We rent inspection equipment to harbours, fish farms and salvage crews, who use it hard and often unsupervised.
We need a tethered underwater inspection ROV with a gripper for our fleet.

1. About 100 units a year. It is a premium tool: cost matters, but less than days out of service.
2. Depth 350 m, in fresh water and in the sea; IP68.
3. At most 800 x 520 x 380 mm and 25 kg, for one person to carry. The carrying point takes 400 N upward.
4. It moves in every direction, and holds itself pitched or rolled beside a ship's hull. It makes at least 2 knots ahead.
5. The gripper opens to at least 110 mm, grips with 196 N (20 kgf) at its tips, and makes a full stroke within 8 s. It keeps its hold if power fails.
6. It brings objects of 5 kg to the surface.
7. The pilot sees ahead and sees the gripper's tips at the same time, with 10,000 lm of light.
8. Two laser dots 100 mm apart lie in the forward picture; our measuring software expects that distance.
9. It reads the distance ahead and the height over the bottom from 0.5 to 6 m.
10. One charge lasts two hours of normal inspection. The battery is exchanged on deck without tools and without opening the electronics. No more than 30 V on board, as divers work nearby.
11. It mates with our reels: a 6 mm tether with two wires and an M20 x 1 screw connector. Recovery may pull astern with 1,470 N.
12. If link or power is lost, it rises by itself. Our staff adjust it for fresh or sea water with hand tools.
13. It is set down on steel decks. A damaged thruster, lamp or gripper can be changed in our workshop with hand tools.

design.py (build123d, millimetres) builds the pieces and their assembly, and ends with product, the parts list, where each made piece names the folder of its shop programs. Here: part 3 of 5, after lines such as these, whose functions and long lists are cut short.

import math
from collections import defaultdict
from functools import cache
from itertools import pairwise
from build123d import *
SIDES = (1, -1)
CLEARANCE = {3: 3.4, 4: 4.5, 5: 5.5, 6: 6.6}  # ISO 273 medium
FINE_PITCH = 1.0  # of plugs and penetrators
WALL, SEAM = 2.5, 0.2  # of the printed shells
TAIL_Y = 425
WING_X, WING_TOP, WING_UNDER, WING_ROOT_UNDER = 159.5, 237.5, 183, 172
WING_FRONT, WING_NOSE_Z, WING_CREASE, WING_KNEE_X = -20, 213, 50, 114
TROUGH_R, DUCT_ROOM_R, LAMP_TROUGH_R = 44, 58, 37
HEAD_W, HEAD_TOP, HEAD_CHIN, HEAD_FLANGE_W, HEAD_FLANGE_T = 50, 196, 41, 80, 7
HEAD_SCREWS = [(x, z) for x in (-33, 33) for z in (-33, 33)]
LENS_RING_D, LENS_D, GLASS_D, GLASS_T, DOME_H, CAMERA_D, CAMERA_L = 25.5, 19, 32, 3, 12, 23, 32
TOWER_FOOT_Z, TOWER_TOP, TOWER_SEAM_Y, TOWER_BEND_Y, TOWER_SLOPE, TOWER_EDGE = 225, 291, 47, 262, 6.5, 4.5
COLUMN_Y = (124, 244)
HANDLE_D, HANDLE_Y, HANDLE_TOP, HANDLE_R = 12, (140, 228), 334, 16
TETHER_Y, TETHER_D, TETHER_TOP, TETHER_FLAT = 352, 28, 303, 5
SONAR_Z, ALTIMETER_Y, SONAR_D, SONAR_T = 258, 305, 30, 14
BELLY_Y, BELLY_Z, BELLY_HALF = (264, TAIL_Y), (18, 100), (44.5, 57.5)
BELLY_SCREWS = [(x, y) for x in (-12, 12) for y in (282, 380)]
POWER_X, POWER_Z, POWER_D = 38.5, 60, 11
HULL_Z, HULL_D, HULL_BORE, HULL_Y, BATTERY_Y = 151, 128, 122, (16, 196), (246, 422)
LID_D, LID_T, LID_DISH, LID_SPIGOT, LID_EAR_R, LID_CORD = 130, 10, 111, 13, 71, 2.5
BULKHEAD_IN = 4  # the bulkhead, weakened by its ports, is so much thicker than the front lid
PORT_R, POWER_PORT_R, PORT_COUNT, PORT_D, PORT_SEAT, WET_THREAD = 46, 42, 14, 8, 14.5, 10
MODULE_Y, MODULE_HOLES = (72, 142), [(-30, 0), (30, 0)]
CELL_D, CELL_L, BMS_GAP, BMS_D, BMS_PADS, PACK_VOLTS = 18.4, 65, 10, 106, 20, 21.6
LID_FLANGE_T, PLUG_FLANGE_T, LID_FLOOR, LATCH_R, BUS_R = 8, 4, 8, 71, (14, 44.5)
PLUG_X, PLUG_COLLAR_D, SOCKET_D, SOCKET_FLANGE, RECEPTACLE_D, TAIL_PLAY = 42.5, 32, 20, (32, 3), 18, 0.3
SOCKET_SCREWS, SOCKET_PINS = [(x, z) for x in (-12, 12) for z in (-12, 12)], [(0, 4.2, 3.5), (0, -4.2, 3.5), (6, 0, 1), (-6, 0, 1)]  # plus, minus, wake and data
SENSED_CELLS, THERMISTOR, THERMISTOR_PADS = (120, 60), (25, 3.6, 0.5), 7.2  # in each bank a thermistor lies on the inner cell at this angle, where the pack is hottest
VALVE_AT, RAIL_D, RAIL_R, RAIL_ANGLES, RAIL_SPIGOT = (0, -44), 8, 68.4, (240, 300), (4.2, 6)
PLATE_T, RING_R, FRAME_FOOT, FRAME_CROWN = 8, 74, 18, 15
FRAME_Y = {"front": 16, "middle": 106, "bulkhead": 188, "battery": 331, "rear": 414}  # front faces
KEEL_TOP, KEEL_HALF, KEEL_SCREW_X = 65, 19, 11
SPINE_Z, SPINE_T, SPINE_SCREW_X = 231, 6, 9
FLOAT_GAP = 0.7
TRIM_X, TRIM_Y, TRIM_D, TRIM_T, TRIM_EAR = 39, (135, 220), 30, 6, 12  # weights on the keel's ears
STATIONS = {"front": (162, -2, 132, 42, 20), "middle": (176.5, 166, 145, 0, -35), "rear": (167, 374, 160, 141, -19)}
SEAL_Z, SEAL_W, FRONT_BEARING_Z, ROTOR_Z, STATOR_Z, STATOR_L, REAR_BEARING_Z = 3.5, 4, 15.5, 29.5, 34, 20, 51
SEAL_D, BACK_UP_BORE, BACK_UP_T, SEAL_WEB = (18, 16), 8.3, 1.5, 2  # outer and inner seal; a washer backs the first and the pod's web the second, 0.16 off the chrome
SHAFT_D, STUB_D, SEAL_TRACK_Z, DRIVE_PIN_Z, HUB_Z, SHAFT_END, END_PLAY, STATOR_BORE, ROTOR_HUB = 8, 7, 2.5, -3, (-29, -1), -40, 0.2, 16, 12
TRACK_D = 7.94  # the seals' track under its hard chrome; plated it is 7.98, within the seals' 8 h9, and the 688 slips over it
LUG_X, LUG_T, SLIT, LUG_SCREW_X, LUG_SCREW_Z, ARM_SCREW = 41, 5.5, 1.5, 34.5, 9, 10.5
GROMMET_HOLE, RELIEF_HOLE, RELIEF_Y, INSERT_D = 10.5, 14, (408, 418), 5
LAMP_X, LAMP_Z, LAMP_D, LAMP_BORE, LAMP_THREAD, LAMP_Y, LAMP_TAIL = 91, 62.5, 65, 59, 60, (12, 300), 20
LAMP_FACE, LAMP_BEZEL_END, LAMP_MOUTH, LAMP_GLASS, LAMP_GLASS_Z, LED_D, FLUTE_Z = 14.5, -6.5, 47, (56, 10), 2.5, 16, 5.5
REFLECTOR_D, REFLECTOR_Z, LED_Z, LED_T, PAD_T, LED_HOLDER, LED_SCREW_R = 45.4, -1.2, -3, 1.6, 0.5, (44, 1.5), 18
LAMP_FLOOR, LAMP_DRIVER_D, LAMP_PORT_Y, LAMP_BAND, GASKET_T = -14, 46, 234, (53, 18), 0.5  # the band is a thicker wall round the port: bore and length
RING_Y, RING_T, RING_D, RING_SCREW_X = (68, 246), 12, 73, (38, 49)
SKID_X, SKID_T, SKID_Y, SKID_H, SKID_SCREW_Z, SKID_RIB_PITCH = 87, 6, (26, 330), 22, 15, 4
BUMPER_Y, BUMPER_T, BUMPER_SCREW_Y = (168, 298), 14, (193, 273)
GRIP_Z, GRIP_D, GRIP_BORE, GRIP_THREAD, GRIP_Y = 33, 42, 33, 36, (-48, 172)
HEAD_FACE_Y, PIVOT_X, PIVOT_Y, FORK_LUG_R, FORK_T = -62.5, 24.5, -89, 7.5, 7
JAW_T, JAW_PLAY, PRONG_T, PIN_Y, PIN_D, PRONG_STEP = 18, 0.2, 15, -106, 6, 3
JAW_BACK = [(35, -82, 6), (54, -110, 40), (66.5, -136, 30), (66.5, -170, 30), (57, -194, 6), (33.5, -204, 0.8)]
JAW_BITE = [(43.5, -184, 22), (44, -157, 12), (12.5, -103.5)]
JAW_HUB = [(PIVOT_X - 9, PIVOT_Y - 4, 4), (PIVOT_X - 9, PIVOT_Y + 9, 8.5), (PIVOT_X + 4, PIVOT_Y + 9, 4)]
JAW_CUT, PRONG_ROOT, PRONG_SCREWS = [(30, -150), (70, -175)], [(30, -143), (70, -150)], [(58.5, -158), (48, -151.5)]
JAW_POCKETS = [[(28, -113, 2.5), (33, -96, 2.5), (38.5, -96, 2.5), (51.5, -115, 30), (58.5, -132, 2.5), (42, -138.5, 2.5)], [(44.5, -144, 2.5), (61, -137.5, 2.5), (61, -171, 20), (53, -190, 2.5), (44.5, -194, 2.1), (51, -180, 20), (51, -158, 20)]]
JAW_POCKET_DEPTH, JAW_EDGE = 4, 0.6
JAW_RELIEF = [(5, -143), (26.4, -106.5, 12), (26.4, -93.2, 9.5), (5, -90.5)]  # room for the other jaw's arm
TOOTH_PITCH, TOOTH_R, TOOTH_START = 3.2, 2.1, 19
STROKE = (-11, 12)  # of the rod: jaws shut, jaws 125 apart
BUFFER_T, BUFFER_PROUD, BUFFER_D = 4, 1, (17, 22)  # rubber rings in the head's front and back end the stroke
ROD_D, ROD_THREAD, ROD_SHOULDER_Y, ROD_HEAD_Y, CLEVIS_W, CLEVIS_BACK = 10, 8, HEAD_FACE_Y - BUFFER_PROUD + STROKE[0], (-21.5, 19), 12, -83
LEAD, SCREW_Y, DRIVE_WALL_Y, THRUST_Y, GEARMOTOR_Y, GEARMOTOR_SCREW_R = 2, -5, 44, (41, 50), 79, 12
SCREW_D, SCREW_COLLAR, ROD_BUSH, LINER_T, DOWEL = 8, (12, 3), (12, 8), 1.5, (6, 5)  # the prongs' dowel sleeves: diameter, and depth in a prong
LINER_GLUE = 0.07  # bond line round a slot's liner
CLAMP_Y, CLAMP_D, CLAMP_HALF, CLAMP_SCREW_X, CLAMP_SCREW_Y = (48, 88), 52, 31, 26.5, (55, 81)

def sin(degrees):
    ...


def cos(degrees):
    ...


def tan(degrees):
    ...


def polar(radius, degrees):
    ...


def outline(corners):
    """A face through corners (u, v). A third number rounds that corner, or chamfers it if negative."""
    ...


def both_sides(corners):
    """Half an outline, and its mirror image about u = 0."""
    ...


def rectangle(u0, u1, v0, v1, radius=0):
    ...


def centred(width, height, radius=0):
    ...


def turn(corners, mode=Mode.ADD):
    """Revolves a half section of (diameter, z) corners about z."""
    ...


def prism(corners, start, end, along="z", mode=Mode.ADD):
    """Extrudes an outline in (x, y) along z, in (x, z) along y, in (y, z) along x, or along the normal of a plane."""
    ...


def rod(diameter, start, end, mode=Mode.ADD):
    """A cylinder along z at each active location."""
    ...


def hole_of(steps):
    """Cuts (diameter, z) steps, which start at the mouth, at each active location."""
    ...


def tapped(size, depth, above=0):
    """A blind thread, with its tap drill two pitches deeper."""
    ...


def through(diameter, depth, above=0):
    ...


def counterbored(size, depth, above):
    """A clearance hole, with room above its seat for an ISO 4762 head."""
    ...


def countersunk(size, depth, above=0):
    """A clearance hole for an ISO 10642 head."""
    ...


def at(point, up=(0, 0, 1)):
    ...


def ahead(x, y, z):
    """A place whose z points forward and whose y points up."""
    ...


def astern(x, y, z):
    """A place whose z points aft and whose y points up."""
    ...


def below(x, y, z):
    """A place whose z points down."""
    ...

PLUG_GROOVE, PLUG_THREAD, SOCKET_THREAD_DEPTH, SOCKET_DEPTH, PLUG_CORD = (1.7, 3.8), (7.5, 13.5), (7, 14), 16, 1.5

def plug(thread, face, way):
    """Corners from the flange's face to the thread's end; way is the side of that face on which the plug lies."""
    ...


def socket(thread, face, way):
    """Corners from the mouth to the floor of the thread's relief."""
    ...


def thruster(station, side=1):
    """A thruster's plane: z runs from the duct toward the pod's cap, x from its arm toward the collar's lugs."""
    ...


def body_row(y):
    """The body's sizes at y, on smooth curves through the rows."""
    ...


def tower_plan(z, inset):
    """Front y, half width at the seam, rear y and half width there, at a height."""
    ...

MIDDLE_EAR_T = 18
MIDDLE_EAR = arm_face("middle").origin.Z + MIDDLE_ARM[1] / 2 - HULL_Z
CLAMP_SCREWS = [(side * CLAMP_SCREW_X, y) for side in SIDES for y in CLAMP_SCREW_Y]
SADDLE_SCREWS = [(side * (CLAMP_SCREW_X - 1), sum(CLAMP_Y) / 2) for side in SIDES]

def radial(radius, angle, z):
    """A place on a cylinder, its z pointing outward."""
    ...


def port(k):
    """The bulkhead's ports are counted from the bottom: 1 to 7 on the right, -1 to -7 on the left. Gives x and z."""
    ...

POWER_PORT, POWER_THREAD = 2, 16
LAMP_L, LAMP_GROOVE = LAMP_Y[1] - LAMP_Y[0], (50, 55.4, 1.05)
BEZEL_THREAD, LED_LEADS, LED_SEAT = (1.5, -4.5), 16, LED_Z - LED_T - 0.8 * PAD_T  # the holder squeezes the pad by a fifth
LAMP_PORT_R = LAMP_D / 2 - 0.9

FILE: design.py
def make_lamp_tube():
    (bore, length), middle = LAMP_BAND, LAMP_PORT_Y - LAMP_Y[0]
    band = [(LAMP_BORE, middle - length / 2 - 3), (bore, middle - length / 2), (bore, middle + length / 2), (LAMP_BORE, middle + length / 2 + 3)]
    with BuildPart() as part:
        turn([(LAMP_D, 0, -0.3), *socket(LAMP_THREAD, 0, 1), (LAMP_BORE, SOCKET_DEPTH), *band, (LAMP_BORE, LAMP_L - SOCKET_DEPTH), *socket(LAMP_THREAD, LAMP_L, -1)[::-1], (LAMP_D, LAMP_L, -0.3)])
        with Locations(radial(LAMP_PORT_R, 90, middle)):
            hole_of([(PORT_SEAT, 2), (PORT_SEAT, 0), (PORT_D, 0), (PORT_D, -8)])
    return part.part


def make_lamp_tail():
    with BuildPart() as part:
        turn([(0, LAMP_TAIL), (LAMP_D, LAMP_TAIL, LAMP_TAIL - 0.5), (LAMP_D, 0), *plug(LAMP_THREAD, 0, -1), (53, -PLUG_THREAD[1], -0.5), (53, LAMP_TAIL - 14, 1), (36, LAMP_TAIL - 4.5, 1), (0, LAMP_TAIL - 4.5)])
    return part.part


RING_LUG_TOP, RING_LUGS, RING_LEG_T = KEEL_TOP - PLATE_T - LAMP_Z, (5.5, 4.5), 5


def make_lamp_ring():
    """Hangs a lamp under the keel and carries a skid; +x points outboard."""
    upper = RING_LUG_TOP - RING_LUGS[0]
    lower, leg = upper - SLIT - RING_LUGS[1], SKID_X - LAMP_X
    near, far = (x - LAMP_X for x in RING_SCREW_X)
    with BuildPart() as part:
        with BuildSketch() as profile:
            Circle(RING_D / 2)
            add(outline([(near - 5, upper, 1), (far - 5.5, upper), (far - 5.5, lower, 1), (-20, lower), (-20, RING_LUG_TOP), (near - 5, RING_LUG_TOP, 1)]))
            add(outline(rectangle(leg - RING_LEG_T, leg, SKID_SCREW_Z - 6 - LAMP_Z, -20, 1)))
            fillet([v for v in profile.vertices() if abs(math.hypot(v.X, v.Y) - RING_D / 2) < 1e-4 and v.Y < RING_LUG_TOP - 1], 2.1)
            Circle(LAMP_D / 2 + 0.02, mode=Mode.SUBTRACT)
        extrude(amount=RING_T)
        prism(rectangle(far - 6, -25, upper - SLIT, upper), 0, RING_T, mode=Mode.SUBTRACT)
        with Locations(*(at((x, RING_LUG_TOP, RING_T / 2), (0, 1, 0)) for x in (near, far))):
            through(CLEARANCE[4], RING_LUG_TOP - lower)
        with Locations(at((leg, SKID_SCREW_Z - LAMP_Z, RING_T / 2), (1, 0, 0))):
            through(CLEARANCE[4], RING_LEG_T)
    return part.part


SKID_RIBS = [SKID_Y[0] + 8 + k * SKID_RIB_PITCH for k in range(33) if abs(SKID_Y[0] + 8 + k * SKID_RIB_PITCH - RING_Y[0] - RING_T / 2) > 3]
SKID_WINDOW_Y, SKID_RIB_DEPTH = 95, 0.5


def make_skid():
    """x runs aft, y up."""
    front, rear = SKID_Y
    with BuildPart() as part:
        prism([(front, 0, 3), (rear, 0, 3), (rear, 14.5, 2), (rear - 26, SKID_H, 10), (front + 10, SKID_H, 8), (front, 11, 6)], 0, SKID_T)
        prism(rectangle(SKID_WINDOW_Y - 8, SKID_WINDOW_Y + 8, 6, 16, 2.1), 0, SKID_T, mode=Mode.SUBTRACT)
        for z, way in ((0, 1), (SKID_T, -1)):
            with Locations(*((y, 0, 0) for y in SKID_RIBS)):
                add(Solid.extrude(Plane.XZ * outline([(-SKID_RIB_DEPTH, z), (SKID_RIB_DEPTH, z), (0, z + way * SKID_RIB_DEPTH)]), (0, SKID_H, 0)), mode=Mode.SUBTRACT)
        with Locations(*((y + RING_T / 2, SKID_SCREW_Z, SKID_T) for y in RING_Y)):
            through(INSERT_D, SKID_T)
        with Locations(*((y, SKID_H / 2, SKID_T) for y in BUMPER_SCREW_Y)):
            through(CLEARANCE[4], SKID_T)
    return part.part


BUMPER_MIDDLE = sum(BUMPER_Y) / 2


def make_bumper():
    """The block on a skid's outer side; x runs along it from its middle, z away from the skid."""
    half = (BUMPER_Y[1] - BUMPER_Y[0]) / 2
    with BuildPart() as part:
        prism(both_sides([(half, 0), (half, BUMPER_T, -7)]), -SKID_H / 2, SKID_H / 2 - 0.5, "y")
        with Locations(*(below(y - BUMPER_MIDDLE, 0, 0) for y in BUMPER_SCREW_Y)):
            tapped(4, 9.2)
    return part.part


# ---------------------------------------------------------------- gripper; z points forward on its round pieces, but aft on the tail

GRIP_L = GRIP_Y[1] - GRIP_Y[0]
PIVOT_AHEAD, HEAD_L, FORK_HALF, FORK_ROOT = GRIP_Y[0] - PIVOT_Y, GRIP_Y[0] - HEAD_FACE_Y, JAW_T / 2 + JAW_PLAY, 12
ROD_GROOVES = (-9, -5, -1)  # three O-rings; the outer one wipes the rod
PIVOT_SHOULDER = 25
PIVOT_SEAT = PIVOT_SHOULDER - FORK_HALF - 0.1


FORK_REACH, FORK_TIP, FORK_D, HEAD_SCOOP = PIVOT_X + FORK_LUG_R, PIVOT_AHEAD + FORK_LUG_R, 73, (16, 3)  # the scoop in its top: width, and where it ends


@cache
def gripper_head_blank():
    """The head as it is turned, with the seats of the rod's bush and of both buffers."""
    bore, sunk, (bush, length), (front, back) = ROD_D + 0.1, BUFFER_T - BUFFER_PROUD, ROD_BUSH, BUFFER_D
    grooves = [corner for z in ROD_GROOVES for corner in ((bore, z), (ROD_D + 2.45, z), (ROD_D + 2.45, z + 2.1), (bore, z + 2.1))]
    seats = [(bore, HEAD_L - sunk - length), (bush, HEAD_L - sunk - length), (bush, HEAD_L - sunk), (front, HEAD_L - sunk)]
    with BuildPart() as part:
        turn([(front, FORK_TIP), (FORK_D, FORK_TIP), (FORK_D, FORK_ROOT + 16), (GRIP_D, FORK_ROOT), (GRIP_D, 0), *plug(GRIP_THREAD, 0, -1),
              (back, -PLUG_THREAD[1], -0.5), (back, sunk - PLUG_THREAD[1]), (bore, sunk - PLUG_THREAD[1], -0.3), *grooves, *seats])
    return part.part


def make_gripper_head():
    flank = GRIP_D / 2 + 0.5
    plan = both_sides([(flank, -20), (flank, FORK_ROOT + 5, 12), (FORK_REACH, PIVOT_AHEAD - 3, 8), (FORK_REACH, FORK_TIP + 0.5, FORK_LUG_R - 0.5), (PIVOT_X - 6, FORK_TIP + 0.5, 5), (10.5, HEAD_L + 12, 5), (10.5, HEAD_L, 4.2)])
    with BuildPart() as part:
        add(gripper_head_blank())
        prism(plan, -FORK_D, FORK_D, "y", Mode.INTERSECT)
        prism(centred(FORK_D, 2 * FORK_HALF), HEAD_L, FORK_TIP, mode=Mode.SUBTRACT)
        for side in SIDES:
            prism(rectangle(-FORK_D, FORK_D, side * (FORK_HALF + FORK_T), side * FORK_D), FORK_ROOT, FORK_TIP, mode=Mode.SUBTRACT)
        wide, end = HEAD_SCOOP
        prism(rectangle(-wide / 2, wide / 2, end, FORK_TIP, wide / 2), FORK_HALF + FORK_T, GRIP_D, "y", Mode.SUBTRACT)
        with Locations(*(at((side * PIVOT_X, PIVOT_SEAT, PIVOT_AHEAD), (0, 1, 0)) for side in SIDES)):
            hole_of([(10.5, 3), (10.5, 0), (6, 0), (6, -PIVOT_SEAT), (5, -PIVOT_SEAT), (5, -PIVOT_SEAT - FORK_HALF - FORK_T)])
    return part.part


def make_gripper_tube():
    with BuildPart() as part:
        turn([(GRIP_D, 0, -0.3), *socket(GRIP_THREAD, 0, 1), (GRIP_BORE, SOCKET_DEPTH), (GRIP_BORE, GRIP_L - SOCKET_DEPTH), *socket(GRIP_THREAD, GRIP_L, -1)[::-1], (GRIP_D, GRIP_L, -0.3)])
    return part.part


GRIP_TAIL_T = 6


def make_gripper_tail():
    """It turns round the motor's lead while the gland is slack"""
    with BuildPart() as part:
        turn([(WET_THREAD, GRIP_TAIL_T), (GRIP_D, GRIP_TAIL_T, -1.5), (GRIP_D, 0), *plug(GRIP_THREAD, 0, -1), (28, -PLUG_THREAD[1], -0.5), (28, GRIP_TAIL_T - LID_T), (WET_THREAD, GRIP_TAIL_T - LID_T)])
    return part.part


KEY, KEY_Y, KEY_R, COUPLING_Y, COUPLING_D = (8, 7, 18), -7, 8.9, (THRUST_Y[1] + 5, GEARMOTOR_Y - 3), 13.5
CROSS_PIN, CROSS_PIN_Y, SET_SCREW_Y = (3, 12), COUPLING_Y[0] + 5, (GEARMOTOR_Y - 11.5, GEARMOTOR_Y - 6)
COUPLING_TAP = (COUPLING_Y[0] + 9.5, COUPLING_Y[0] + 11)  # where its thread and its tap drill end
KEY_ENDS = [KEY_Y + way * (KEY[2] - KEY[0]) / 2 for way in (-1, 1)]
GUIDE_SLOT, GUIDE_W = (KEY_ENDS[0] - STROKE[1] - 1, KEY_ENDS[1] - STROKE[0] + 1), KEY[0] + 0.1  # the key slides here, and keeps the rod from turning


def keyway(width, ends):
    """In (x, z), a slot with round ends about two places on the vehicle's y."""
    return rectangle(-width / 2, width / 2, -ends[1] - width / 2, width / 2 - ends[0], width / 2)


def make_drive_housing():
    """Carries gearmotor and thrust bearings, and guides the rod; z is the vehicle's -y"""
    front, flange, outer = GRIP_Y[0] + PLUG_THREAD[1], GRIP_Y[0] + SOCKET_DEPTH, GRIP_BORE - 0.15
    corners = [(30, front, -0.3), (34.8, front, -0.3), (34.8, flange), (outer, flange), (outer, GEARMOTOR_Y, -0.5), (16.1, GEARMOTOR_Y, -0.3),
               (16.1, THRUST_Y[1]), (8.5, THRUST_Y[1]), (8.5, THRUST_Y[0] + 5), (16.1, THRUST_Y[0] + 5), (16.1, DRIVE_WALL_Y), (30, DRIVE_WALL_Y)]
    with BuildPart() as part:
        turn([(d, -y, *corner) for d, y, *corner in corners])
        with Locations(*(below(side * GEARMOTOR_SCREW_R, 0, -GEARMOTOR_Y) for side in SIDES)):
            through(CLEARANCE[3], GEARMOTOR_Y - DRIVE_WALL_Y)
        prism(keyway(GUIDE_W, GUIDE_SLOT), 10, 20, "y", Mode.SUBTRACT)
        with Locations(*(radial(outer / 2, 90, -y) for y in (CROSS_PIN_Y, *SET_SCREW_Y))):
            through(4, 10, 1)
    return part.part


ROD_HEAD_D, NUT_SCREW_R, ROD_BORE_Y = 23, 8, ROD_HEAD_Y[0] + 4


def make_push_rod():
    """z is the vehicle's -y"""
    (front, back), shank, relief = ROD_HEAD_Y, ROD_D - 0.04, ROD_THREAD - 1.4
    corners = [(0, CLEVIS_BACK + 0.5), (ROD_THREAD, CLEVIS_BACK + 0.5, -0.6), (ROD_THREAD, ROD_SHOULDER_Y - 2), (relief, ROD_SHOULDER_Y - 2), (relief, ROD_SHOULDER_Y), (shank, ROD_SHOULDER_Y, -0.4), (shank, front),
               (ROD_HEAD_D, front, -0.5), (ROD_HEAD_D, back, -0.5), (10.3, back), (10.3, ROD_BORE_Y), (0, ROD_BORE_Y - 5.15 / tan(59))]
    with BuildPart() as part:
        turn([(d, -y, *corner) for d, y, *corner in corners])
        with Locations(*(below(side * NUT_SCREW_R, 0, -back) for side in SIDES)):
            tapped(3, 7.5)
        prism(keyway(KEY[0], KEY_ENDS), KEY_R, ROD_HEAD_D, "y", Mode.SUBTRACT)
    return part.part


def make_coupling():
    """Run up the lead screw until the thrust bearings have no play; the screw is then drilled and reamed through it for the cross pin. z is the vehicle's -y"""
    (front, back), (end, floor), core = COUPLING_Y, COUPLING_TAP, SCREW_D - FINE_PITCH
    with BuildPart() as part:
        turn([(SCREW_D, -front), (COUPLING_D, -front, -0.3), (COUPLING_D, -back, -0.3), (6.05, -back, -0.3), (6.05, -floor), (core, -floor), (core, -end), (SCREW_D, -end)])
        with Locations(*(radial(COUPLING_D / 2, 90, -y) for y in SET_SCREW_Y)):
            through(4, 6, 1)
        with Locations(radial(COUPLING_D / 2, 90, -CROSS_PIN_Y)):
            through(CROSS_PIN[0], COUPLING_D + 1, 1)
    return part.part


CLEVIS_T = PIVOT_SHOULDER / 2 - FORK_HALF


def make_clevis():
    """Stands on the pin's axis."""
    half, back, inner = FORK_HALF + CLEVIS_T, ROD_SHOULDER_Y - PIN_Y, CLEVIS_BACK - PIN_Y
    with BuildPart() as part:
        prism(both_sides([(CLEVIS_W / 2, -6.5, 5.5), (CLEVIS_W / 2, back)]), -half, half)
        prism([(-8, -FORK_HALF), (inner, -FORK_HALF, 2.1), (inner, FORK_HALF, 2.1), (-8, FORK_HALF)], -CLEVIS_W, CLEVIS_W, "x", Mode.SUBTRACT)
        through(PIN_D, half, half)
        with Locations(astern(0, back, 0)):
            through(ROD_THREAD, back - inner)
    return part.part


SLOT_HALF, ARM_SLOT = PIN_D / 2 + 0.05, [math.hypot(PIVOT_X, PIVOT_Y - PIN_Y + travel) for travel in STROKE]
ARM_ANGLE = math.degrees(math.atan2(PIN_Y - PIVOT_Y, -PIVOT_X))
# Along and across the slot. The arm tapers, and its rear flank is hollowed for the clevis. At the current limit it bears 190 MPa with no help from its liner
JAW_ARM = [(0, -7.5), (17, -8.5, 8), (23, -12, 8), (47, -7.5, 7.5), (47, 9.5, 9), (16, 14), (0, 7.5)]


def jaw_local(corners):
    """From the vehicle's plan to the right jaw's own, whose origin is its pivot."""
    return [(x - PIVOT_X, y - PIVOT_Y, *corner) for x, y, *corner in corners]


def jaw_teeth():
    """Centres of the flutes along the biting edge."""
    edge = outline(jaw_local([JAW_BACK[-1][:2], *JAW_BITE, (0, -204)])).outer_wire()
    bite = Wire([e for e in edge.edges() if e.bounding_box().min.X > JAW_BITE[-1][0] - PIVOT_X - 0.01])
    steps = [(4 + k * TOOTH_PITCH) / bite.length for k in range(int((bite.length - 6) / TOOTH_PITCH))]
    inward = lambda t: Vector(-abs(bite.tangent_at(t).Y), bite.tangent_at(t).X * math.copysign(1, bite.tangent_at(t).Y))
    centres = [tuple(bite.position_at(t) + inward(t) * (TOOTH_R - 0.6))[:2] for t in steps]
    return [centre for centre in centres if math.dist(centre, jaw_local(JAW_BITE)[-1]) > TOOTH_START]


@cache
def finger():
    """The right jaw's plan, without its arm."""
    with BuildSketch() as sketch:
        add(outline(jaw_local([*JAW_BACK, *JAW_BITE, *JAW_HUB])))
        with Locations(*jaw_teeth()):
            Circle(TOOTH_R, mode=Mode.SUBTRACT)
    return sketch.sketch.face()


def jaw_back():
    """In the jaw's plan, all that lies inside its back, whose two ends run on straight."""
    beyond = lambda a, b: (3 * b[0] - 2 * a[0], 3 * b[1] - 2 * a[1])
    root, tip = beyond(JAW_BACK[0], JAW_HUB[-1]), beyond(*JAW_BACK[-2:])
    return outline(jaw_local([root, *JAW_BACK[:-1], tip, (-60, tip[1]), (-60, root[1])]))


def chamfer_back(low, high):
    """Chamfers a jaw's back at two heights."""
    block = Solid.extrude(Pos(0, 0, low - 0.2) * Face(jaw_back().outer_wire().offset_2d(0.2, Kind.INTERSECTION)), (0, 0, high - low + 0.4))
    add(block.chamfer(JAW_EDGE + 0.4, None, block.edges().filter_by(Plane.XY)), mode=Mode.INTERSECT)


def jaw_pockets(forked):
    return [outline(jaw_local(pocket)) for pocket in JAW_POCKETS[:1 if forked else 2]]


def behind_line(ends):
    """In the jaw's plan, all that lies on the pivot's side of a line."""
    return jaw_local([*ends, (80, -60), (-20, -60), (-20, ends[0][1])])


def arm_slot(grow):
    """The clevis pin's way in a jaw's arm."""
    half = SLOT_HALF + grow
    return Rot(0, 0, ARM_ANGLE) * outline(rectangle(ARM_SLOT[0] - half - 0.6, ARM_SLOT[1] + half + 0.6, -half, half, half))


def make_slot_liner():
    """Hardened, so that the pin's 1500 MPa leave no dent"""
    with BuildPart() as part:
        prism(arm_slot(LINER_T), 0.2, JAW_T / 2)
        prism(arm_slot(0), 0, JAW_T / 2, mode=Mode.SUBTRACT)
    return part.part


def make_jaw(forked):
    """The right jaw with its arm on top; turned over, it is the left one."""
    half = JAW_T / 2
    with BuildPart() as part:
        prism(finger(), -half, half)
        with BuildSketch(Plane.XY.offset(0.2)) as upper:
            add(finger())
            add(Rot(0, 0, ARM_ANGLE) * outline(JAW_ARM))
            fillet(upper.vertices().sort_by_distance(jaw_local(JAW_BITE)[-1])[0], 2.1)
        extrude(amount=half - 0.2)
        prism(jaw_local(JAW_RELIEF), -half, 0.2, mode=Mode.SUBTRACT)
        prism(arm_slot(LINER_T + LINER_GLUE), 0, half, mode=Mode.SUBTRACT)
        through(8, half, half)
        for pocket in jaw_pockets(forked):
            for start in (half - JAW_POCKET_DEPTH, -half):
                prism(pocket, start, start + JAW_POCKET_DEPTH, mode=Mode.SUBTRACT)
        flats = [face for face in part.faces().filter_by(Plane.XY) if abs(abs(face.center().Z) - half) < 1e-4]
        chamfer([edge for face in flats for rim in face.inner_wires() if rim.bounding_box().min.X > 0 for edge in rim.edges()], JAW_EDGE)
        chamfer_back(-half, half)
        if forked:
            prism(behind_line(JAW_CUT), -half, half, mode=Mode.INTERSECT)
            with Locations(*jaw_local(PRONG_SCREWS)):
                through(DOWEL[0], half, half)
    return part.part


def make_prong(lower):
    """One of the two tips of the forked jaw, in that jaw's plan. Past its root it is stepped back, so that the other jaw enters freely."""
    inner, way = (0, 1) if lower else (PRONG_T, -1)
    with BuildPart() as part:
        prism(finger(), 0, PRONG_T)
        chamfer_back(*sorted((inner - way * PRONG_STEP, inner + way * PRONG_T)))
        prism(behind_line(PRONG_ROOT), 0, PRONG_T, mode=Mode.SUBTRACT)
        prism(jaw_local([*JAW_CUT, (80, -210), (20, -210)]), *sorted((inner, inner + way * PRONG_STEP)), mode=Mode.SUBTRACT)
        with Locations(*(at((x, y, inner), (0, 0, -way)) for x, y in jaw_local(PRONG_SCREWS))):
            screw = [(4, -DOWEL[1]), (4, -PRONG_T)] if lower else [(CLEARANCE[4], -DOWEL[1]), (CLEARANCE[4], 5 - PRONG_T), (7.5, 5 - PRONG_T), (7.5, -PRONG_T)]
            hole_of([(DOWEL[0], 0), (DOWEL[0], -DOWEL[1]), *screw])
    return part.part


CLAMP_L, CLAMP_GAP, CLAMP_LUG = CLAMP_Y[1] - CLAMP_Y[0], 0.5, 8.5


def clamp_holes(height):
    return [at((x, height, CLAMP_Y[1] - y), (0, -1, 0)) for x, y in CLAMP_SCREWS]


def make_gripper_saddle():
    top = KEEL_TOP - PLATE_T - GRIP_Z
    with BuildPart() as part:
        prism(both_sides([(CLAMP_HALF, CLAMP_GAP, 1), (CLAMP_HALF, top, 1)]), 0, CLAMP_L)
        rod(GRIP_D + 0.04, 0, CLAMP_L, Mode.SUBTRACT)
        with Locations(*clamp_holes(CLAMP_GAP)):
            tapped(4, 12.5)
        with Locations(*(at((x, top, CLAMP_Y[1] - y), (0, 1, 0)) for x, y in SADDLE_SCREWS)):
            tapped(4, 9.5)
    return part.part


def make_gripper_strap():
    with BuildPart() as part:
        with BuildSketch() as profile:
            Circle(CLAMP_D / 2)
            add(outline(rectangle(-CLAMP_HALF, CLAMP_HALF, -CLAMP_LUG, CLAMP_LUG, 1)))
            fillet([v for v in profile.vertices() if abs(math.hypot(v.X, v.Y) - CLAMP_D / 2) < 1e-4], 5.2)
            Circle(GRIP_D / 2 + 0.02, mode=Mode.SUBTRACT)
            add(outline(rectangle(-40, 40, -CLAMP_GAP, 40)), mode=Mode.SUBTRACT)
        extrude(amount=CLAMP_L)
        with Locations(*clamp_holes(-CLAMP_LUG)):
            counterbored(4, CLAMP_LUG, 15)
    return part.part


# ---------------------------------------------------------------- buoyancy foam and trim

FLOAT_BORE, FLOAT_CORNER, FLOAT_NOTCH, FLOAT_WAY, FLOAT_FOOT, FLOAT_WAIST = HULL_D + 1.5, 10.5, (21, 31), 12, 71, 131
FRONT_WAY, REAR_WAY = (86, 173), (80, 145)  # x and z of the thruster cables
WING_FILL, WING_ROOF, MOUTH_Z, HATCH_Z = WING_X - WALL - FLOAT_GAP, WING_TOP - WALL - FLOAT_GAP, 176, 174
FLOAT_STEPS = {  # from the widest step on: its two ends, the end at which the body is slimmer first, and the height up to which it fills the wing's root
    "front": [(88, 104, WING_ROOF), (72, 88, WING_ROOF), (58, 72, WING_ROOF), (48, 58, 232), (40, 48, 229.5), (33, 40, 227), (27, 33, 225)],
    "middle": [(104.5, 177, WING_ROOF), (104.5, 195.5, None)],
    "bay": [(240, 196, None)],
    "rear": [(slim, other, None) for other, slim in pairwise((240.5, 255, 267, 278, 288, 298, 308, 318, 328.5))],
    "tail": [(slim, other, None) for other, slim in pairwise((339, 351, 360, 369, 378, 387, 396, 405, 413))],
}
FLOAT_COLLAR, DRIVER_ROOM = 2 * RING_R - 2, (82.5, 105.5)
WING_FLOAT_Y, WING_FLOAT_STEP = (27, 161, 177), 130  # its front, and its rear at tip and root; the x from which it keeps further off the middle duct
WING_FLOAT_REAR = ([(153, 0), (177, 17)], [(122, 0), (177, 39)])  # y and height over the wing's floor, inside and outside that step
BILGE_Y, BILGE_TRENCH, BILGE_TOE = (134, 187.5), (80, 109), 98
BAY_BORE, BAY_WAY, BAY_CUTS, BAY_ARCH = LID_D + 3, (86, 120, 142), [(219, 104), (228.5, FLOAT_WAIST)], (93, 184)  # the cuts: from this y on, up to this z

REAR_ENTRY, POWER_ROOM = (87, 136.5, 160.5, 252), (24, 50.5, 120, 310)
WELL_ROOM, ARM_ROOM, NUT_ROOM = (75, 181), (57, 124), (16, 222)
BULKHEAD_FLOAT, BELLY_FLOAT = (73, 35), [(40.5, 279, 389, 0, 8), (42.5, 275, 399, 8, 16), (44, 271.5, 405.5, 16, 32)]  # half width, both ends, bottom and top of each step
NOSE_Y, NOSE_FLANK, NOSE_CHEEK, NOSE_SHOULDER = (-42, -24, -14, -5.5), (60, 64.5), (127, 180), (195, 207)
NOSE_SLOT, NOSE_CORNER = (39.5, 55.5, 134, 209), 6.5


def room_x(y, z):
    """Half the width of the room for foam at a height."""
    _, half, low, high, above, under, widest = body_row(y)
    inset = WALL + FLOAT_GAP
    power, height = (above, high - widest) if z > widest else (under, widest - low)
    return (half - inset) * (1 - (abs(z - widest) / (height - inset)) ** power) ** (1 / power)


def float_section(y, foot, roof=None):
    """The body's section, with a notch for the spine. In a wing's root its side stands upright, within the upper shell's mouth, so that the shell lifts straight off."""
    foot_x, crown_x = FLOAT_NOTCH
    top, foot = body_row(y)[3] - WALL - FLOAT_GAP, max(foot, math.ceil(body_row(y)[2] + WALL + FLOAT_GAP + 1))
    flank = lambda levels: [(room_x(y, z), z) for z in levels if z >= foot]
    shoulder = lambda drops: [(x, z) for x, z in flank(top - drop for drop in drops) if x > crown_x + 6]
    corners = flank(sorted({foot, 76, 80, 85, 92, 101, 110, 120, 131, 142, 154, 165}))
    if roof:
        corners += [(room_x(y, MOUTH_Z), MOUTH_Z), (room_x(y, MOUTH_Z), roof, 2), (room_x(y, roof), roof, FLOAT_CORNER), *shoulder([(top - roof) / 2])]
    else:
        corners += flank((175, 184)) + shoulder((44, 36, 28, 21, 15, 10, 6))
    crown = next(top - k / 2 for k in range(1, 40) if room_x(y, top - k / 2) > crown_x)
    if crown > SPINE_Z + 1:
        return outline(both_sides(corners + [(crown_x, crown), (foot_x, SPINE_Z, FLOAT_CORNER)]))
    return outline(both_sides(corners + flank((min(top - 4, SPINE_Z),))))


def float_steps(name, foot=FLOAT_FOOT):
    """Each step lies within the one before, so that a cutter reaches all from one end."""
    section = None
    for slim, other, roof in FLOAT_STEPS[name]:
        section = (section & float_section(slim, foot, roof)).face() if section else float_section(slim, foot, roof)
        prism(section, min(slim, other), max(slim, other), "y")


def float_bores(*more, hull=FLOAT_BORE):
    """Room for the hull, the lamps' troughs and the floor screws' heads, and more bores (x, z, diameter) on each side."""
    for x, z, diameter in ((0, HULL_Z, hull), (LAMP_X, LAMP_Z, 2 * (LAMP_TROUGH_R + WALL + FLOAT_GAP)), (0, KEEL_TOP + 12 - FLOAT_CORNER, 2 * FLOAT_CORNER), *more):
        with Locations(*(astern(across, 0, z) for across in {x, -x})):
            rod(diameter, 0, TAIL_Y, Mode.SUBTRACT)


def float_rooms(inner, outer, low, high, start=0, end=TAIL_Y):
    """A pocket on each side, or one in the middle."""
    for left, right in ((inner, outer), (-outer, -inner)) if inner else ((-outer, outer),):
        prism(rectangle(left, right, low, high, FLOAT_CORNER), start, end, "y", Mode.SUBTRACT)


def make_front_float():
    """Its collar is glued to the front frame."""
    with BuildPart() as part:
        float_steps("front")
        with Locations(astern(0, FRAME_Y["front"] + PLATE_T, HULL_Z)):
            rod(FLOAT_COLLAR, 0, PLATE_T)
        float_bores((*FRONT_WAY, FLOAT_WAY))
    return part.part


def make_wing_float(side):
    """It is slid into its wing from inside the shell, is glued to the wing's floor, and lifts off with the shell."""
    (front, tip_end, root_end), floor, brow = WING_FLOAT_Y, WING_UNDER + WALL, FLOAT_STEPS["front"][-1][2]
    root = [(room_x(y, MOUTH_Z) + FLOAT_GAP, y) for y in (root_end, 130, 100, 70, 45, front)]
    with BuildPart() as part:
        for (start, end), rear in zip(((90, WING_FLOAT_STEP), (WING_FLOAT_STEP, WING_X)), WING_FLOAT_REAR):
            corners = [(front, floor), *((y, floor + up) for y, up in rear), (root_end, WING_ROOF), (WING_CREASE + 4, WING_ROOF), (front, brow)]
            prism(corners, *sorted((side * start, side * end)), "x")
        prism([(side * x, y) for x, y in (*root, (WING_FILL - 3, front), (WING_FILL, front + 5), (WING_FILL, tip_end - 4), (WING_FILL - 4, tip_end + 1))], floor, WING_ROOF, mode=Mode.INTERSECT)
    return part.part


def make_middle_float():
    """It is glued to the middle frame, and its rims lie round this and the bulkhead frame. A driver reaches the middle arms' screws from above."""
    seat, floor = FRAME_Y["middle"] + PLATE_T, FRAME_Y["bulkhead"] - 0.5
    with BuildPart() as part:
        float_steps("middle", FLOAT_WAIST)
        float_bores((*FRONT_WAY, FLOAT_WAY))
        for radius, start, end in ((RING_R + 1, 0, seat), (LID_EAR_R + 7.5, floor, TAIL_Y)):
            with Locations(astern(0, 0, HULL_Z)):
                rod(2 * radius, start, end, Mode.SUBTRACT)
            float_rooms(0, FLOAT_NOTCH[1], HULL_Z, TOWER_TOP, start, end)
        float_rooms(0, 180, 0, HULL_Z + MIDDLE_EAR + MIDDLE_EAR_T + 6, end=seat)
        float_rooms(*DRIVER_ROOM, 0, TOWER_TOP, end=seat)
    return part.part


def make_bilge_float():
    """Under the middle float, behind the middle arms, with a trench for each of their cables."""
    (front, rear), (outer, floor), seat = BILGE_Y, BILGE_TRENCH, FRAME_Y["middle"] + PLATE_T
    with BuildPart() as part:
        prism(float_section(seat, FLOAT_FOOT), seat, rear, "y")
        float_bores()
        float_rooms(0, 180, FLOAT_WAIST, TOWER_TOP)
        float_rooms(0, outer, floor, HULL_Z)
        float_rooms(0, 180, BILGE_TOE, HULL_Z, end=front)
    return part.part


def make_bay_float():
    """A ring round the bulkhead, whose ears and screws pass it. Its steps leave room for the leads as they turn off their glands."""
    ears = [polar(LID_EAR_R - 3, angle) for angle in (45, -45)]
    with BuildPart() as part:
        float_steps("bay")
        float_bores((*FRONT_WAY, FLOAT_WAY), *((x, HULL_Z + z, 2 * FLOAT_CORNER + 1) for x, z in ears), hull=BAY_BORE)
        float_rooms(0, *BAY_WAY)
        for start, top in BAY_CUTS:
            float_rooms(0, 180, 0, top, start)
        float_rooms(0, BAY_ARCH[0], 0, BAY_ARCH[1], BAY_CUTS[-1][0])
        float_rooms(0, FLOAT_NOTCH[1], HULL_Z, TOWER_TOP, BAY_CUTS[-1][0])
    return part.part


def make_rear_float():
    """Its collar is glued to the battery frame. Its trenches pass the battery's cables with their elbows, and its front has room for the bends in the rear thrusters'."""
    (*entry, floor), (inner, outer, top, end) = REAR_ENTRY, POWER_ROOM
    with BuildPart() as part:
        float_steps("rear")
        with Locations(ahead(0, FRAME_Y["battery"], HULL_Z)):
            rod(FLOAT_COLLAR, 0, PLATE_T)
        float_bores((*REAR_WAY, FLOAT_WAY))
        float_rooms(inner, outer, 0, top, end=end)
        float_rooms(0, *entry, end=floor)
        float_rooms(0, 180, HATCH_Z, TOWER_TOP)
    return part.part


def make_hatch_float(side):
    """It stands loose on the rear float, shut in by the shell. With both taken out, a hand and a spanner reach the bulkhead's glands."""
    with BuildPart() as part:
        float_steps("rear")
        float_bores()
        prism(rectangle(*sorted((side * (FLOAT_NOTCH[0] + SEAM), side * 180)), HATCH_Z, TOWER_TOP), 0, TAIL_Y, "y", Mode.INTERSECT)
    return part.part


def make_spine_float():
    """It is glued under the spine, between the hatch floats."""
    (_, front, _), *_, (rear, _, _) = FLOAT_STEPS["rear"]
    with BuildPart() as part:
        prism(rectangle(-FLOAT_NOTCH[0], FLOAT_NOTCH[0], front, rear), math.ceil(HULL_Z + FLOAT_BORE / 2), SPINE_Z)
    return part.part


def make_tail_float():
    """A ring round the battery, with room for its rails, the shell's wells and the tether socket's nut. Over the rear arms it is open, so that a key swings on their screws."""
    rail_x, rail_z = polar(RAIL_R - 5.5, RAIL_ANGLES[1])
    with BuildPart() as part:
        float_steps("tail")
        float_bores((*REAR_WAY, FLOAT_WAY), (rail_x, HULL_Z + rail_z, 2 * FLOAT_CORNER))
        float_rooms(ARM_ROOM[0], 180, ARM_ROOM[1], TOWER_TOP, FLOAT_STEPS["tail"][0][0])
        float_rooms(WELL_ROOM[0], 180, WELL_ROOM[1], TOWER_TOP)
        float_rooms(0, *NUT_ROOM, TOWER_TOP)
    return part.part


def make_nose_float():
    """A saddle on the camera head. Its slots pass the lasers' leads, and lay the lid's upper screws, vent plug and depth sensor open; a key reaches the head's screws."""
    (inner, outer, low, high), half, (front, step, knee, rear) = NOSE_SLOT, HEAD_W / 2 + 0.5, NOSE_Y
    crown = lambda y, drops: [(room_x(y, z) - FLOAT_GAP, z) for z in (body_row(y)[3] - WALL - 2 * FLOAT_GAP - drop for drop in drops)]
    flank = NOSE_FLANK[1]
    with BuildPart() as part:
        prism(rectangle(-NOSE_FLANK[0], NOSE_FLANK[0], *NOSE_CHEEK, 2), front, step, "y")
        for start, end, shoulder in zip((step, knee), (knee, rear), NOSE_SHOULDER):
            prism(both_sides([(flank, NOSE_CHEEK[0]), (flank, shoulder), *crown(start, (8, 3, 0))]), start, end, "y")
        prism(rectangle(-half, half, 0, HEAD_TOP), front, rear, "y", Mode.SUBTRACT)
        for side in SIDES:
            prism(rectangle(side * inner, side * outer, low, high, (outer - inner) / 2), front, rear, "y", Mode.SUBTRACT)
            for x, z, diameter in ((half - 4.5, HEAD_TOP - 4.5, 2 * NOSE_CORNER), (HEAD_SCREWS[-1][0], HULL_Z + HEAD_SCREWS[-1][1], 6)):
                with Locations(astern(side * x, 0, z)):
                    rod(diameter, front, rear, Mode.SUBTRACT)
    return part.part


def make_bulkhead_float():
    """It is glued on the battery's nose and fills the ring of glands, which lie open when the battery is out. Its notches pass the power elbows."""
    with BuildPart() as part:
        rod(BULKHEAD_FLOAT[0], 0, BULKHEAD_FLOAT[1])
        with Locations(*(port(side * POWER_PORT) for side in SIDES)):
            rod(26, 0, BULKHEAD_FLOAT[1], Mode.SUBTRACT)
    return part.part


def make_belly_float():
    """Its fork lies round the altimeter and its lead."""
    high, fork = BELLY_FLOAT[-1][-1], SONAR_D / 2 + 4
    with BuildPart() as part:
        for half, front, rear, bottom, top in BELLY_FLOAT:
            prism(rectangle(-half, half, front, rear, 3), bottom, top)
        prism(rectangle(-fork, fork, BELLY_Y[0] - fork, ALTIMETER_Y + fork, fork - 0.1), 0, high, mode=Mode.SUBTRACT)
        with Locations(*((x, y, high) for x, y in BELLY_SCREWS if y > ALTIMETER_Y)):
            through(13, high)
    return part.part


TOWER_FLOAT_FRONT, TOWER_FLOAT_Z, TOWER_FLOAT_REAR = 51, (253, 262, 269, 275, 280, 284.5), (389, 383, 338, 302, 266)


def make_tower_float():
    foot, top = TOWER_FLOAT_Z[0], TOWER_FLOAT_Z[-1]
    with BuildPart() as part:
        for low, high, end in zip(TOWER_FLOAT_Z, TOWER_FLOAT_Z[1:], TOWER_FLOAT_REAR):
            _, half, rear, rear_half = tower_plan(high, WALL + FLOAT_GAP)
            prism(both_sides([(half + (rear_half - half) * (y - TOWER_SEAM_Y) / (rear - TOWER_SEAM_Y), y, 5) for y in (TOWER_FLOAT_FRONT, end)]), low, high)
        prism(rectangle(-14, 14, 0, 82, FLOAT_CORNER), foot, top, mode=Mode.SUBTRACT)  # for the sonar's nut and cable
        with Locations((0, TETHER_Y, top)):
            through(24, top - foot)
        with Locations(*((0, y, top) for y in (*COLUMN_Y, *HANDLE_Y))):
            through(12.1, top - foot)
    return part.part


def make_trim_weight():
    """It weighs 0.28 N in water."""
    with BuildPart() as part:
        turn([(CLEARANCE[5], 0), (TRIM_D, 0, -0.5), (TRIM_D, TRIM_T, -0.5), (CLEARANCE[5], TRIM_T)])
    return part.part


# ---------------------------------------------------------------- bought parts

def turned(corners):
    with BuildPart() as part:
        turn(corners)
    return part.part


def ring(bore, outside, start, end):
    return turned(rectangle(bore, outside, start, end))


def hexagon(across):
    return [polar(across / 2 / cos(30), angle) for angle in range(0, 360, 60)]


def keyed(corners, key, top, depth):
    """A turned screw with a hexagon socket."""
    with BuildPart() as part:
        turn(corners)
        prism(hexagon(key), top - depth, top, mode=Mode.SUBTRACT)
    return part.part


def shank(size, length):
    return [(0, -length), (size, -length, -0.12 * size), (size, 0)]


@cache
def cap_screw(size, length):
    """ISO 4762"""
    head, key = {3: (5.5, 2.5), 4: (7, 3), 5: (8.5, 4), 6: (10, 5)}[size]
    return keyed([*shank(size, length), (head, 0), (head, size, -0.09 * size), (0, size)], key, size, 0.55 * size)


@cache
def button_screw(size, length):
    """ISO 7380"""
    head, high, key = 1.9 * size, 0.55 * size, {3: 2, 4: 2.5, 5: 3}[size]
    return keyed([*shank(size, length), (head, 0), (head, 0.3 * high), (0.6 * head, high, high), (0, high)], key, high, 0.6 * high)


@cache
def flat_screw(size, length):
    """ISO 10642"""
    return keyed([*shank(size, length)[:2], (size, -0.62 * size), (2.24 * size, 0), (0, 0)], {3: 2, 4: 2.5}[size], 0, 0.44 * size)


@cache
def tapping_screw(size, length):
    head, high = 1.9 * size, 0.83 * size
    with BuildPart() as part:
        turn([(0, -length), (0.2 * size, -length), (size, 0.8 * size - length), (size, 0), (head, 0), (head, high, 0.42 * high), (0, high)])
        for across in (centred(size, 0.7), centred(0.7, size)):
            prism(across, high / 2, high, mode=Mode.SUBTRACT)
    return part.part


@cache
def nut(size, across, high, insert=0):
    with BuildPart() as part:
        prism(hexagon(across), 0, high)
        if insert:
            rod(0.94 * across, high, high + insert)
        through(size, 0, high + insert)
    return part.part


@cache
def pin(diameter, length):
    """ISO 2338"""
    return turned([(0, 0), (diameter, 0, -0.1 * diameter), (diameter, length, -0.1 * diameter), (0, length)])


@cache
def o_ring(bore, cord):
    with BuildPart() as part:
        Torus((bore + cord) / 2, cord / 2)
    return part.part


def ribbed(corners, diameter, count, width, start, end):
    """A turned part with ribs for the fingers."""
    with BuildPart() as part:
        turn(corners)
        with PolarLocations(diameter / 2 - 1, count):
            add(Solid.make_box(2, width, end - start, Plane((-1, -width / 2, start))))
    return part.part


CABLE_D, GLAND_D, GLAND_H, SHORT_THREAD = 5, 14, 8, 3.5


def gland(length, bore=CABLE_D):
    """A potted M8 penetrator; z = 0 is its sealing face. The 9 x 1.5 O-ring in its flange is not drawn. The short one is slotted for a tube key, the others have a hexagon."""
    short = length == SHORT_THREAD
    top = [(GLAND_D, GLAND_H, -0.6)] if short else [(GLAND_D, 2.5), (10, 2.5), (10, GLAND_H, -0.6)]
    with BuildPart() as part:
        turn([(0, -length), (PORT_D, -length, -0.4), (PORT_D, 0), (GLAND_D, 0), *top, (0, GLAND_H)])
        if short:
            prism(centred(GLAND_D + 1, 2), GLAND_H - 2, GLAND_H, mode=Mode.SUBTRACT)
        else:
            prism(hexagon(12), 2.5, 6)
        if bore:
            through(bore, length, GLAND_H)
    return part.part


def vent_plug():
    """A hexagon key reaches it through the nose float's slot; z = 0 is its sealing face."""
    return keyed([(0, -LID_T), (PORT_D, -LID_T, -0.4), (PORT_D, 0), (GLAND_D, 0), (GLAND_D, 5, -0.6), (0, 5)], 5, 5, 4)


CABLE_GLAND_Z = (5, 11, 16)  # the seal's top, the body's mouth, and the top of its screw


def cable_gland():
    """The body of a compression gland, drawn with its rubber seal and without its O-ring; z = 0 is its sealing face."""
    seal, mouth, _ = CABLE_GLAND_Z
    with BuildPart() as part:
        turn([(0, -LID_T), (WET_THREAD, -LID_T, -0.5), (WET_THREAD, 0), (0, 0)])
        prism(hexagon(14), 0, mouth)
        hole_of([(WET_THREAD, mouth), (WET_THREAD, seal), (CABLE_D, seal), (CABLE_D, -LID_T)])
    return part.part


def gland_screw():
    """It squeezes the gland's seal on to the cable through a slip ring, and does not turn the cable."""
    seal, mouth, top = CABLE_GLAND_Z
    with BuildPart() as part:
        turn([(0, seal), (WET_THREAD, seal, -0.5), (WET_THREAD, mouth), (0, mouth)])
        prism(hexagon(12), mouth, top)
        through(CABLE_D, 0, top)
    return part.part


def grommet(cable, hole, length):
    """A rubber bush that grips a cable. It is slit along one side; z = 0 is the underside of its flange."""
    return turned([(cable, -length), (hole, -length, -0.4), (hole, 0), (hole + 2, 0), (hole + 2, 1.5), (cable, 1.5)])


ELBOW_Z, ELBOW_L, ELBOW_TILT, ELBOW_TURN, ELBOW_STEM = 12, 12, 20, 12, LID_T + BULKHEAD_IN + 6


def power_elbow():
    """A right-angle penetrator, moulded on its cable, whose cores run on through its stem. The cable leaves along -y, tilted away from the bulkhead; z = 0 is its sealing face."""
    with BuildPart() as part:
        turn([(0, -ELBOW_STEM), (POWER_THREAD, -ELBOW_STEM, -0.8), (POWER_THREAD, 0), (22, 0), (22, 3, -0.5), (18, 3), (18, ELBOW_Z + 9, 5), (0, ELBOW_Z + 9)])
        with Locations(at((0, 0, ELBOW_Z), (0, -cos(ELBOW_TILT), sin(ELBOW_TILT)))):
            rod(POWER_D + 4, 0, ELBOW_L)
    return part.part


SOCKET_SEAT, SOCKET_NOSE, PLUG_END = 10, (24, 20), 34


def power_socket():
    """Its spigot seals in the lid with an O-ring, which is not drawn, and its pins stand out behind; z = 0 is the back of its flange."""
    (nose, end), (side, thick), back = SOCKET_NOSE, SOCKET_FLANGE, -LID_FLANGE_T - LID_FLOOR
    with BuildPart() as part:
        turn([(0, back), (SOCKET_D - 0.05, back, -0.8), (SOCKET_D - 0.05, 0), (26, 0), (26, SOCKET_SEAT - 1), (nose, SOCKET_SEAT - 1), (nose, end, -0.8), (17, end), (17, SOCKET_SEAT), (0, SOCKET_SEAT)])
        prism(centred(side, side, 4), 0, thick)
        with Locations(*((x, y, thick) for x, y in SOCKET_SCREWS)):
            countersunk(3, thick)
        for x, y, diameter in SOCKET_PINS:
            with Locations((x, y)):
                rod(diameter, back, back - 8)
    return part.part


def power_receptacle():
    """Its sprung contacts float by 0.5, and take the socket's pins; z = 0 is the board's face."""
    high = BMS_GAP - 1
    with BuildPart() as part:
        rod(RECEPTACLE_D, 0, high)
        for x, y, diameter in SOCKET_PINS:
            with Locations((x, y, high)):
                through(diameter, high - 1)
    return part.part


def power_plug():
    end = SOCKET_NOSE[1]
    return turned([(0, SOCKET_SEAT), (16.9, SOCKET_SEAT, -0.5), (16.9, end), (22, end), (22, end + 2), (20, end + 2), (20, end + 6, 2), (POWER_D + 2, PLUG_END, 0.5), (0, PLUG_END)])


def plug_collar():
    nose, end = SOCKET_NOSE
    return ribbed([(nose, SOCKET_SEAT), (PLUG_COLLAR_D, SOCKET_SEAT), (PLUG_COLLAR_D, end + 5, 1.5), (20.2, end + 5), (20.2, end + 2), (nose, end + 2)], PLUG_COLLAR_D + 3, 8, 3, SOCKET_SEAT, end + 3)


TETHER_H, TETHER_STEM = TETHER_TOP - SPINE_Z - SPINE_T, SPINE_T + 7


def tether_socket():
    """z = 0 is the spine's top. A flat on its stem keeps its lead's outlet forward, and a nut holds it."""
    with BuildPart() as part:
        turn([(0, -TETHER_STEM), (12, -TETHER_STEM, -0.5), (12, 0), (20, 0), (20, TETHER_H - 9, -0.5), (0, TETHER_H - 9)])
        prism(rectangle(-7, 7, TETHER_FLAT, 7), -TETHER_STEM, 0, mode=Mode.SUBTRACT)
    return part.part


def tether_cap():
    """Its stub is cross drilled for a lanyard."""
    low, high = TETHER_H - 20, TETHER_H - 8
    with BuildPart() as part:
        add(ribbed([(0, TETHER_H - 9), (20, TETHER_H - 9), (20, low), (TETHER_D - 1, low), (TETHER_D - 1, high), (TETHER_D - 7, high + 3), (11, high + 3), (11, TETHER_H, 1), (0, TETHER_H)], TETHER_D, 30, 1.4, low, high))
        with Locations(radial(5.5, 90, high + 5)):
            through(2.5, 12, 1)
    return part.part


SONAR_STEM = 11


def sonar():
    """z = 0 is its back, from which the M12 stem stands."""
    return turned([(0, -SONAR_STEM), (12, -SONAR_STEM, -0.5), (12, 0), (SONAR_D, 0), (SONAR_D, SONAR_T, 1.5), (0, SONAR_T)])


def cell():
    """A flat-topped cell; the rim round its plus pole is an insulating ring."""
    return turned([(0, 0), (CELL_D, 0, -0.4), (CELL_D, CELL_L, -0.4), (11, CELL_L), (11, CELL_L - 1), (8, CELL_L - 1), (8, CELL_L), (0, CELL_L)])


def thermistor():
    """A film sensor, bent round a cell whose axis is z; it lies toward -x."""
    length, width, thick = THERMISTOR
    seat = CELL_D / 2 + 0.02
    spread = math.degrees(width / seat)
    with BuildPart() as part:
        revolve(Rot(0, 0, 180 - spread / 2) * (Plane.XZ * outline(rectangle(seat, seat + thick, -length / 2, length / 2))), Axis.Z, spread)
    return part.part


def relief_valve():
    """z = 0 is its sealing face."""
    with BuildPart() as part:
        turn([(4, -LID_T), (WET_THREAD, -LID_T, -0.5), (WET_THREAD, 0), (16, 0), (16, 3), (13, 3), (13, 12, -1), (0, 12), (0, 0), (4, 0)])
        prism(hexagon(13.5), 3, 7)
    return part.part


def thumb_screw():
    with BuildPart() as part:
        turn([*shank(5, 16), (0, 0)])
        prism(centred(13, 9, 3), 0, 16)
        chamfer(part.edges().group_by(Axis.Z)[-1], 1)
    return part.part


MODULE = (72, 56, 14)


def module():
    """A boxed unit that hangs under the tray."""
    with BuildPart() as part:
        prism(centred(*MODULE[:2], 3), -MODULE[2], 0)
        with Locations(*MODULE_HOLES):
            through(3, 6)
    return part.part


def camera():
    """z = 0 is the back of its window."""
    return turned([(0, -CAMERA_L), (CAMERA_D, -CAMERA_L, -0.5), (CAMERA_D, 0, -0.3), (17, 0), (14.2, -2), (14.2, -6), (12, -6), (12, -14), (0, -14)])


def lens():
    return turned([(0, -14), (12, -14), (12, -6), (14, -6), (14, DOME_H - 2.4, 6.3), (0, DOME_H - 2.4)])


def dome_port():
    """z = 0 is the back of its flange."""
    outer = LENS_D - 0.5
    return turned([(outer - 4, 0), (GLASS_D, 0), (GLASS_D, GLASS_T), (outer, GLASS_T), (outer, DOME_H, 8.5), (0, DOME_H), (0, DOME_H - 2), (outer - 4, DOME_H - 2, 6.5)])


def led():
    return turned([(0, -LED_T), (28, -LED_T), (28, 0), (LED_D, 0), (LED_D, 4, 3.9), (0, 4)])


def led_holder():
    """Its spring contacts press on the LED's pads, and take the leads from below; z = 0 is the LED's face."""
    (outside, top), seat = LED_HOLDER, LED_SEAT - LED_Z
    with BuildPart() as part:
        turn([(LED_D + 1, 0), (28.2, 0), (28.2, seat), (outside, seat), (outside, top), (LED_D + 1, top)])
        with Locations(*((side * LED_SCREW_R, 0, top) for side in SIDES)):
            countersunk(3, top - seat)
    return part.part


def rotor():
    rim = STATOR_Z + STATOR_L - 0.5
    return turned([(SHAFT_D, ROTOR_Z), (34.5, ROTOR_Z, -1), (34.5, rim), (28.6, rim), (28.6, ROTOR_Z + 2.5), (ROTOR_HUB, ROTOR_Z + 2.5), (ROTOR_HUB, ROTOR_Z + 6), (SHAFT_D, ROTOR_Z + 6)])


def shaft_seal(outside):
    """Its lip faces the sea, at z = 0."""
    return turned([(TRACK_D, 0), (outside, 0), (outside, SEAL_W, -0.2), (BACK_UP_BORE, SEAL_W), (BACK_UP_BORE, 2.5), (TRACK_D, 1.5)])


GEARMOTOR_L, GEARMOTOR_SHAFT, MOTOR_FLAT, MOTOR_PLUG, MOTOR_PLUG_IN = 72, 14, 2.5, (10, 6, 8), 3
MOTOR_PLUG_Y = GEARMOTOR_Y + GEARMOTOR_L - MOTOR_PLUG_IN


def gearmotor_case():
    """z = 0 is its flange."""
    with BuildPart() as part:
        turn([(0, -GEARMOTOR_L), (32, -GEARMOTOR_L, -1), (32, 0, -0.3), (16, 0), (16, 2), (6.05, 2), (6.05, -10), (0, -10)])
        with Locations(*((side * GEARMOTOR_SCREW_R, 0, 0) for side in SIDES)):
            through(3, 6.5)
        prism(centred(*MOTOR_PLUG[:2], 1), -GEARMOTOR_L, MOTOR_PLUG_IN - GEARMOTOR_L, mode=Mode.SUBTRACT)
    return part.part


def motor_plug():
    """It is pushed into the header in the motor's back."""
    with BuildPart() as part:
        prism(centred(*MOTOR_PLUG[:2], 1), 0, MOTOR_PLUG[2])
    return part.part


def gearmotor_shaft():
    with BuildPart() as part:
        turn([(0, -10), (6, -10), (6, GEARMOTOR_SHAFT, -0.4), (0, GEARMOTOR_SHAFT)])
        prism(rectangle(-3, 3, MOTOR_FLAT, 4), 3, GEARMOTOR_SHAFT, mode=Mode.SUBTRACT)
    return part.part


SCREW_END_Y, NUT_FLANGE_T = COUPLING_Y[0] + 8, 3.5


def lead_screw():
    """z is the vehicle's -y. At the current limit, 2200 N and 1.94 N m, its M8x1 end bears 75 MPa and the root of its Tr8x2 thread 140."""
    (collar, length), face = SCREW_COLLAR, -THRUST_Y[0]
    with BuildPart() as part:
        turn([(0, -SCREW_END_Y), (SCREW_D, -SCREW_END_Y, -0.6), (SCREW_D, face), (collar, face), (collar, face + length, -0.3), (SCREW_D, face + length), (SCREW_D, -SCREW_Y, -0.8), (0, -SCREW_Y)])
        with Locations(radial(SCREW_D / 2, 90, -CROSS_PIN_Y)):
            through(CROSS_PIN[0], SCREW_D + 1, 1)
    return part.part


def parallel_key():
    """It lies as in the rod."""
    with BuildPart() as part:
        prism(keyway(KEY[0], KEY_ENDS), KEY_R, KEY_R + KEY[1], "y")
    return part.part


def lead_nut():
    with BuildPart() as part:
        turn([(8.1, -NUT_FLANGE_T), (22, -NUT_FLANGE_T), (22, 0), (10.2, 0), (10.2, 11.5), (8.1, 11.5)])
        with Locations(*((side * NUT_SCREW_R, 0, 0) for side in SIDES)):
            through(3.5, NUT_FLANGE_T)
    return part.part


def shoulder_screw():
    """z = 0 is its shoulder."""
    return keyed([*shank(5, FORK_T), (5.98, 0), (5.98, PIVOT_SHOULDER), (10, PIVOT_SHOULDER), (10, PIVOT_SHOULDER + 3, -0.4), (0, PIVOT_SHOULDER + 3)], 3, PIVOT_SHOULDER + 3, 2)


# ---------------------------------------------------------------- where every copy stands

OVER = Rot(180, 0, 0)
THRUSTERS = [(station, side) for station in STATIONS for side in SIDES]
PODS = [Location(thruster(*which)) for which in THRUSTERS]
LAMPS = [ahead(side * LAMP_X, 0, LAMP_Z) for side in SIDES]
FRONT_LID, BULKHEAD = ahead(0, HULL_Y[0], HULL_Z), astern(0, HULL_Y[1], HULL_Z)
BATTERY_PLUG, BATTERY_LID = ahead(0, BATTERY_Y[0], HULL_Z), astern(0, BATTERY_Y[1], HULL_Z)
REAR_CAP, GRIPPER = BATTERY_LID * Pos(0, 0, LID_FLANGE_T), ahead(0, 0, GRIP_Z)
JAWS = [Pos(PIVOT_X, PIVOT_Y, GRIP_Z), below(-PIVOT_X, PIVOT_Y, GRIP_Z)]
BMS_Y = BATTERY_Y[1] - LID_FLOOR - BMS_GAP
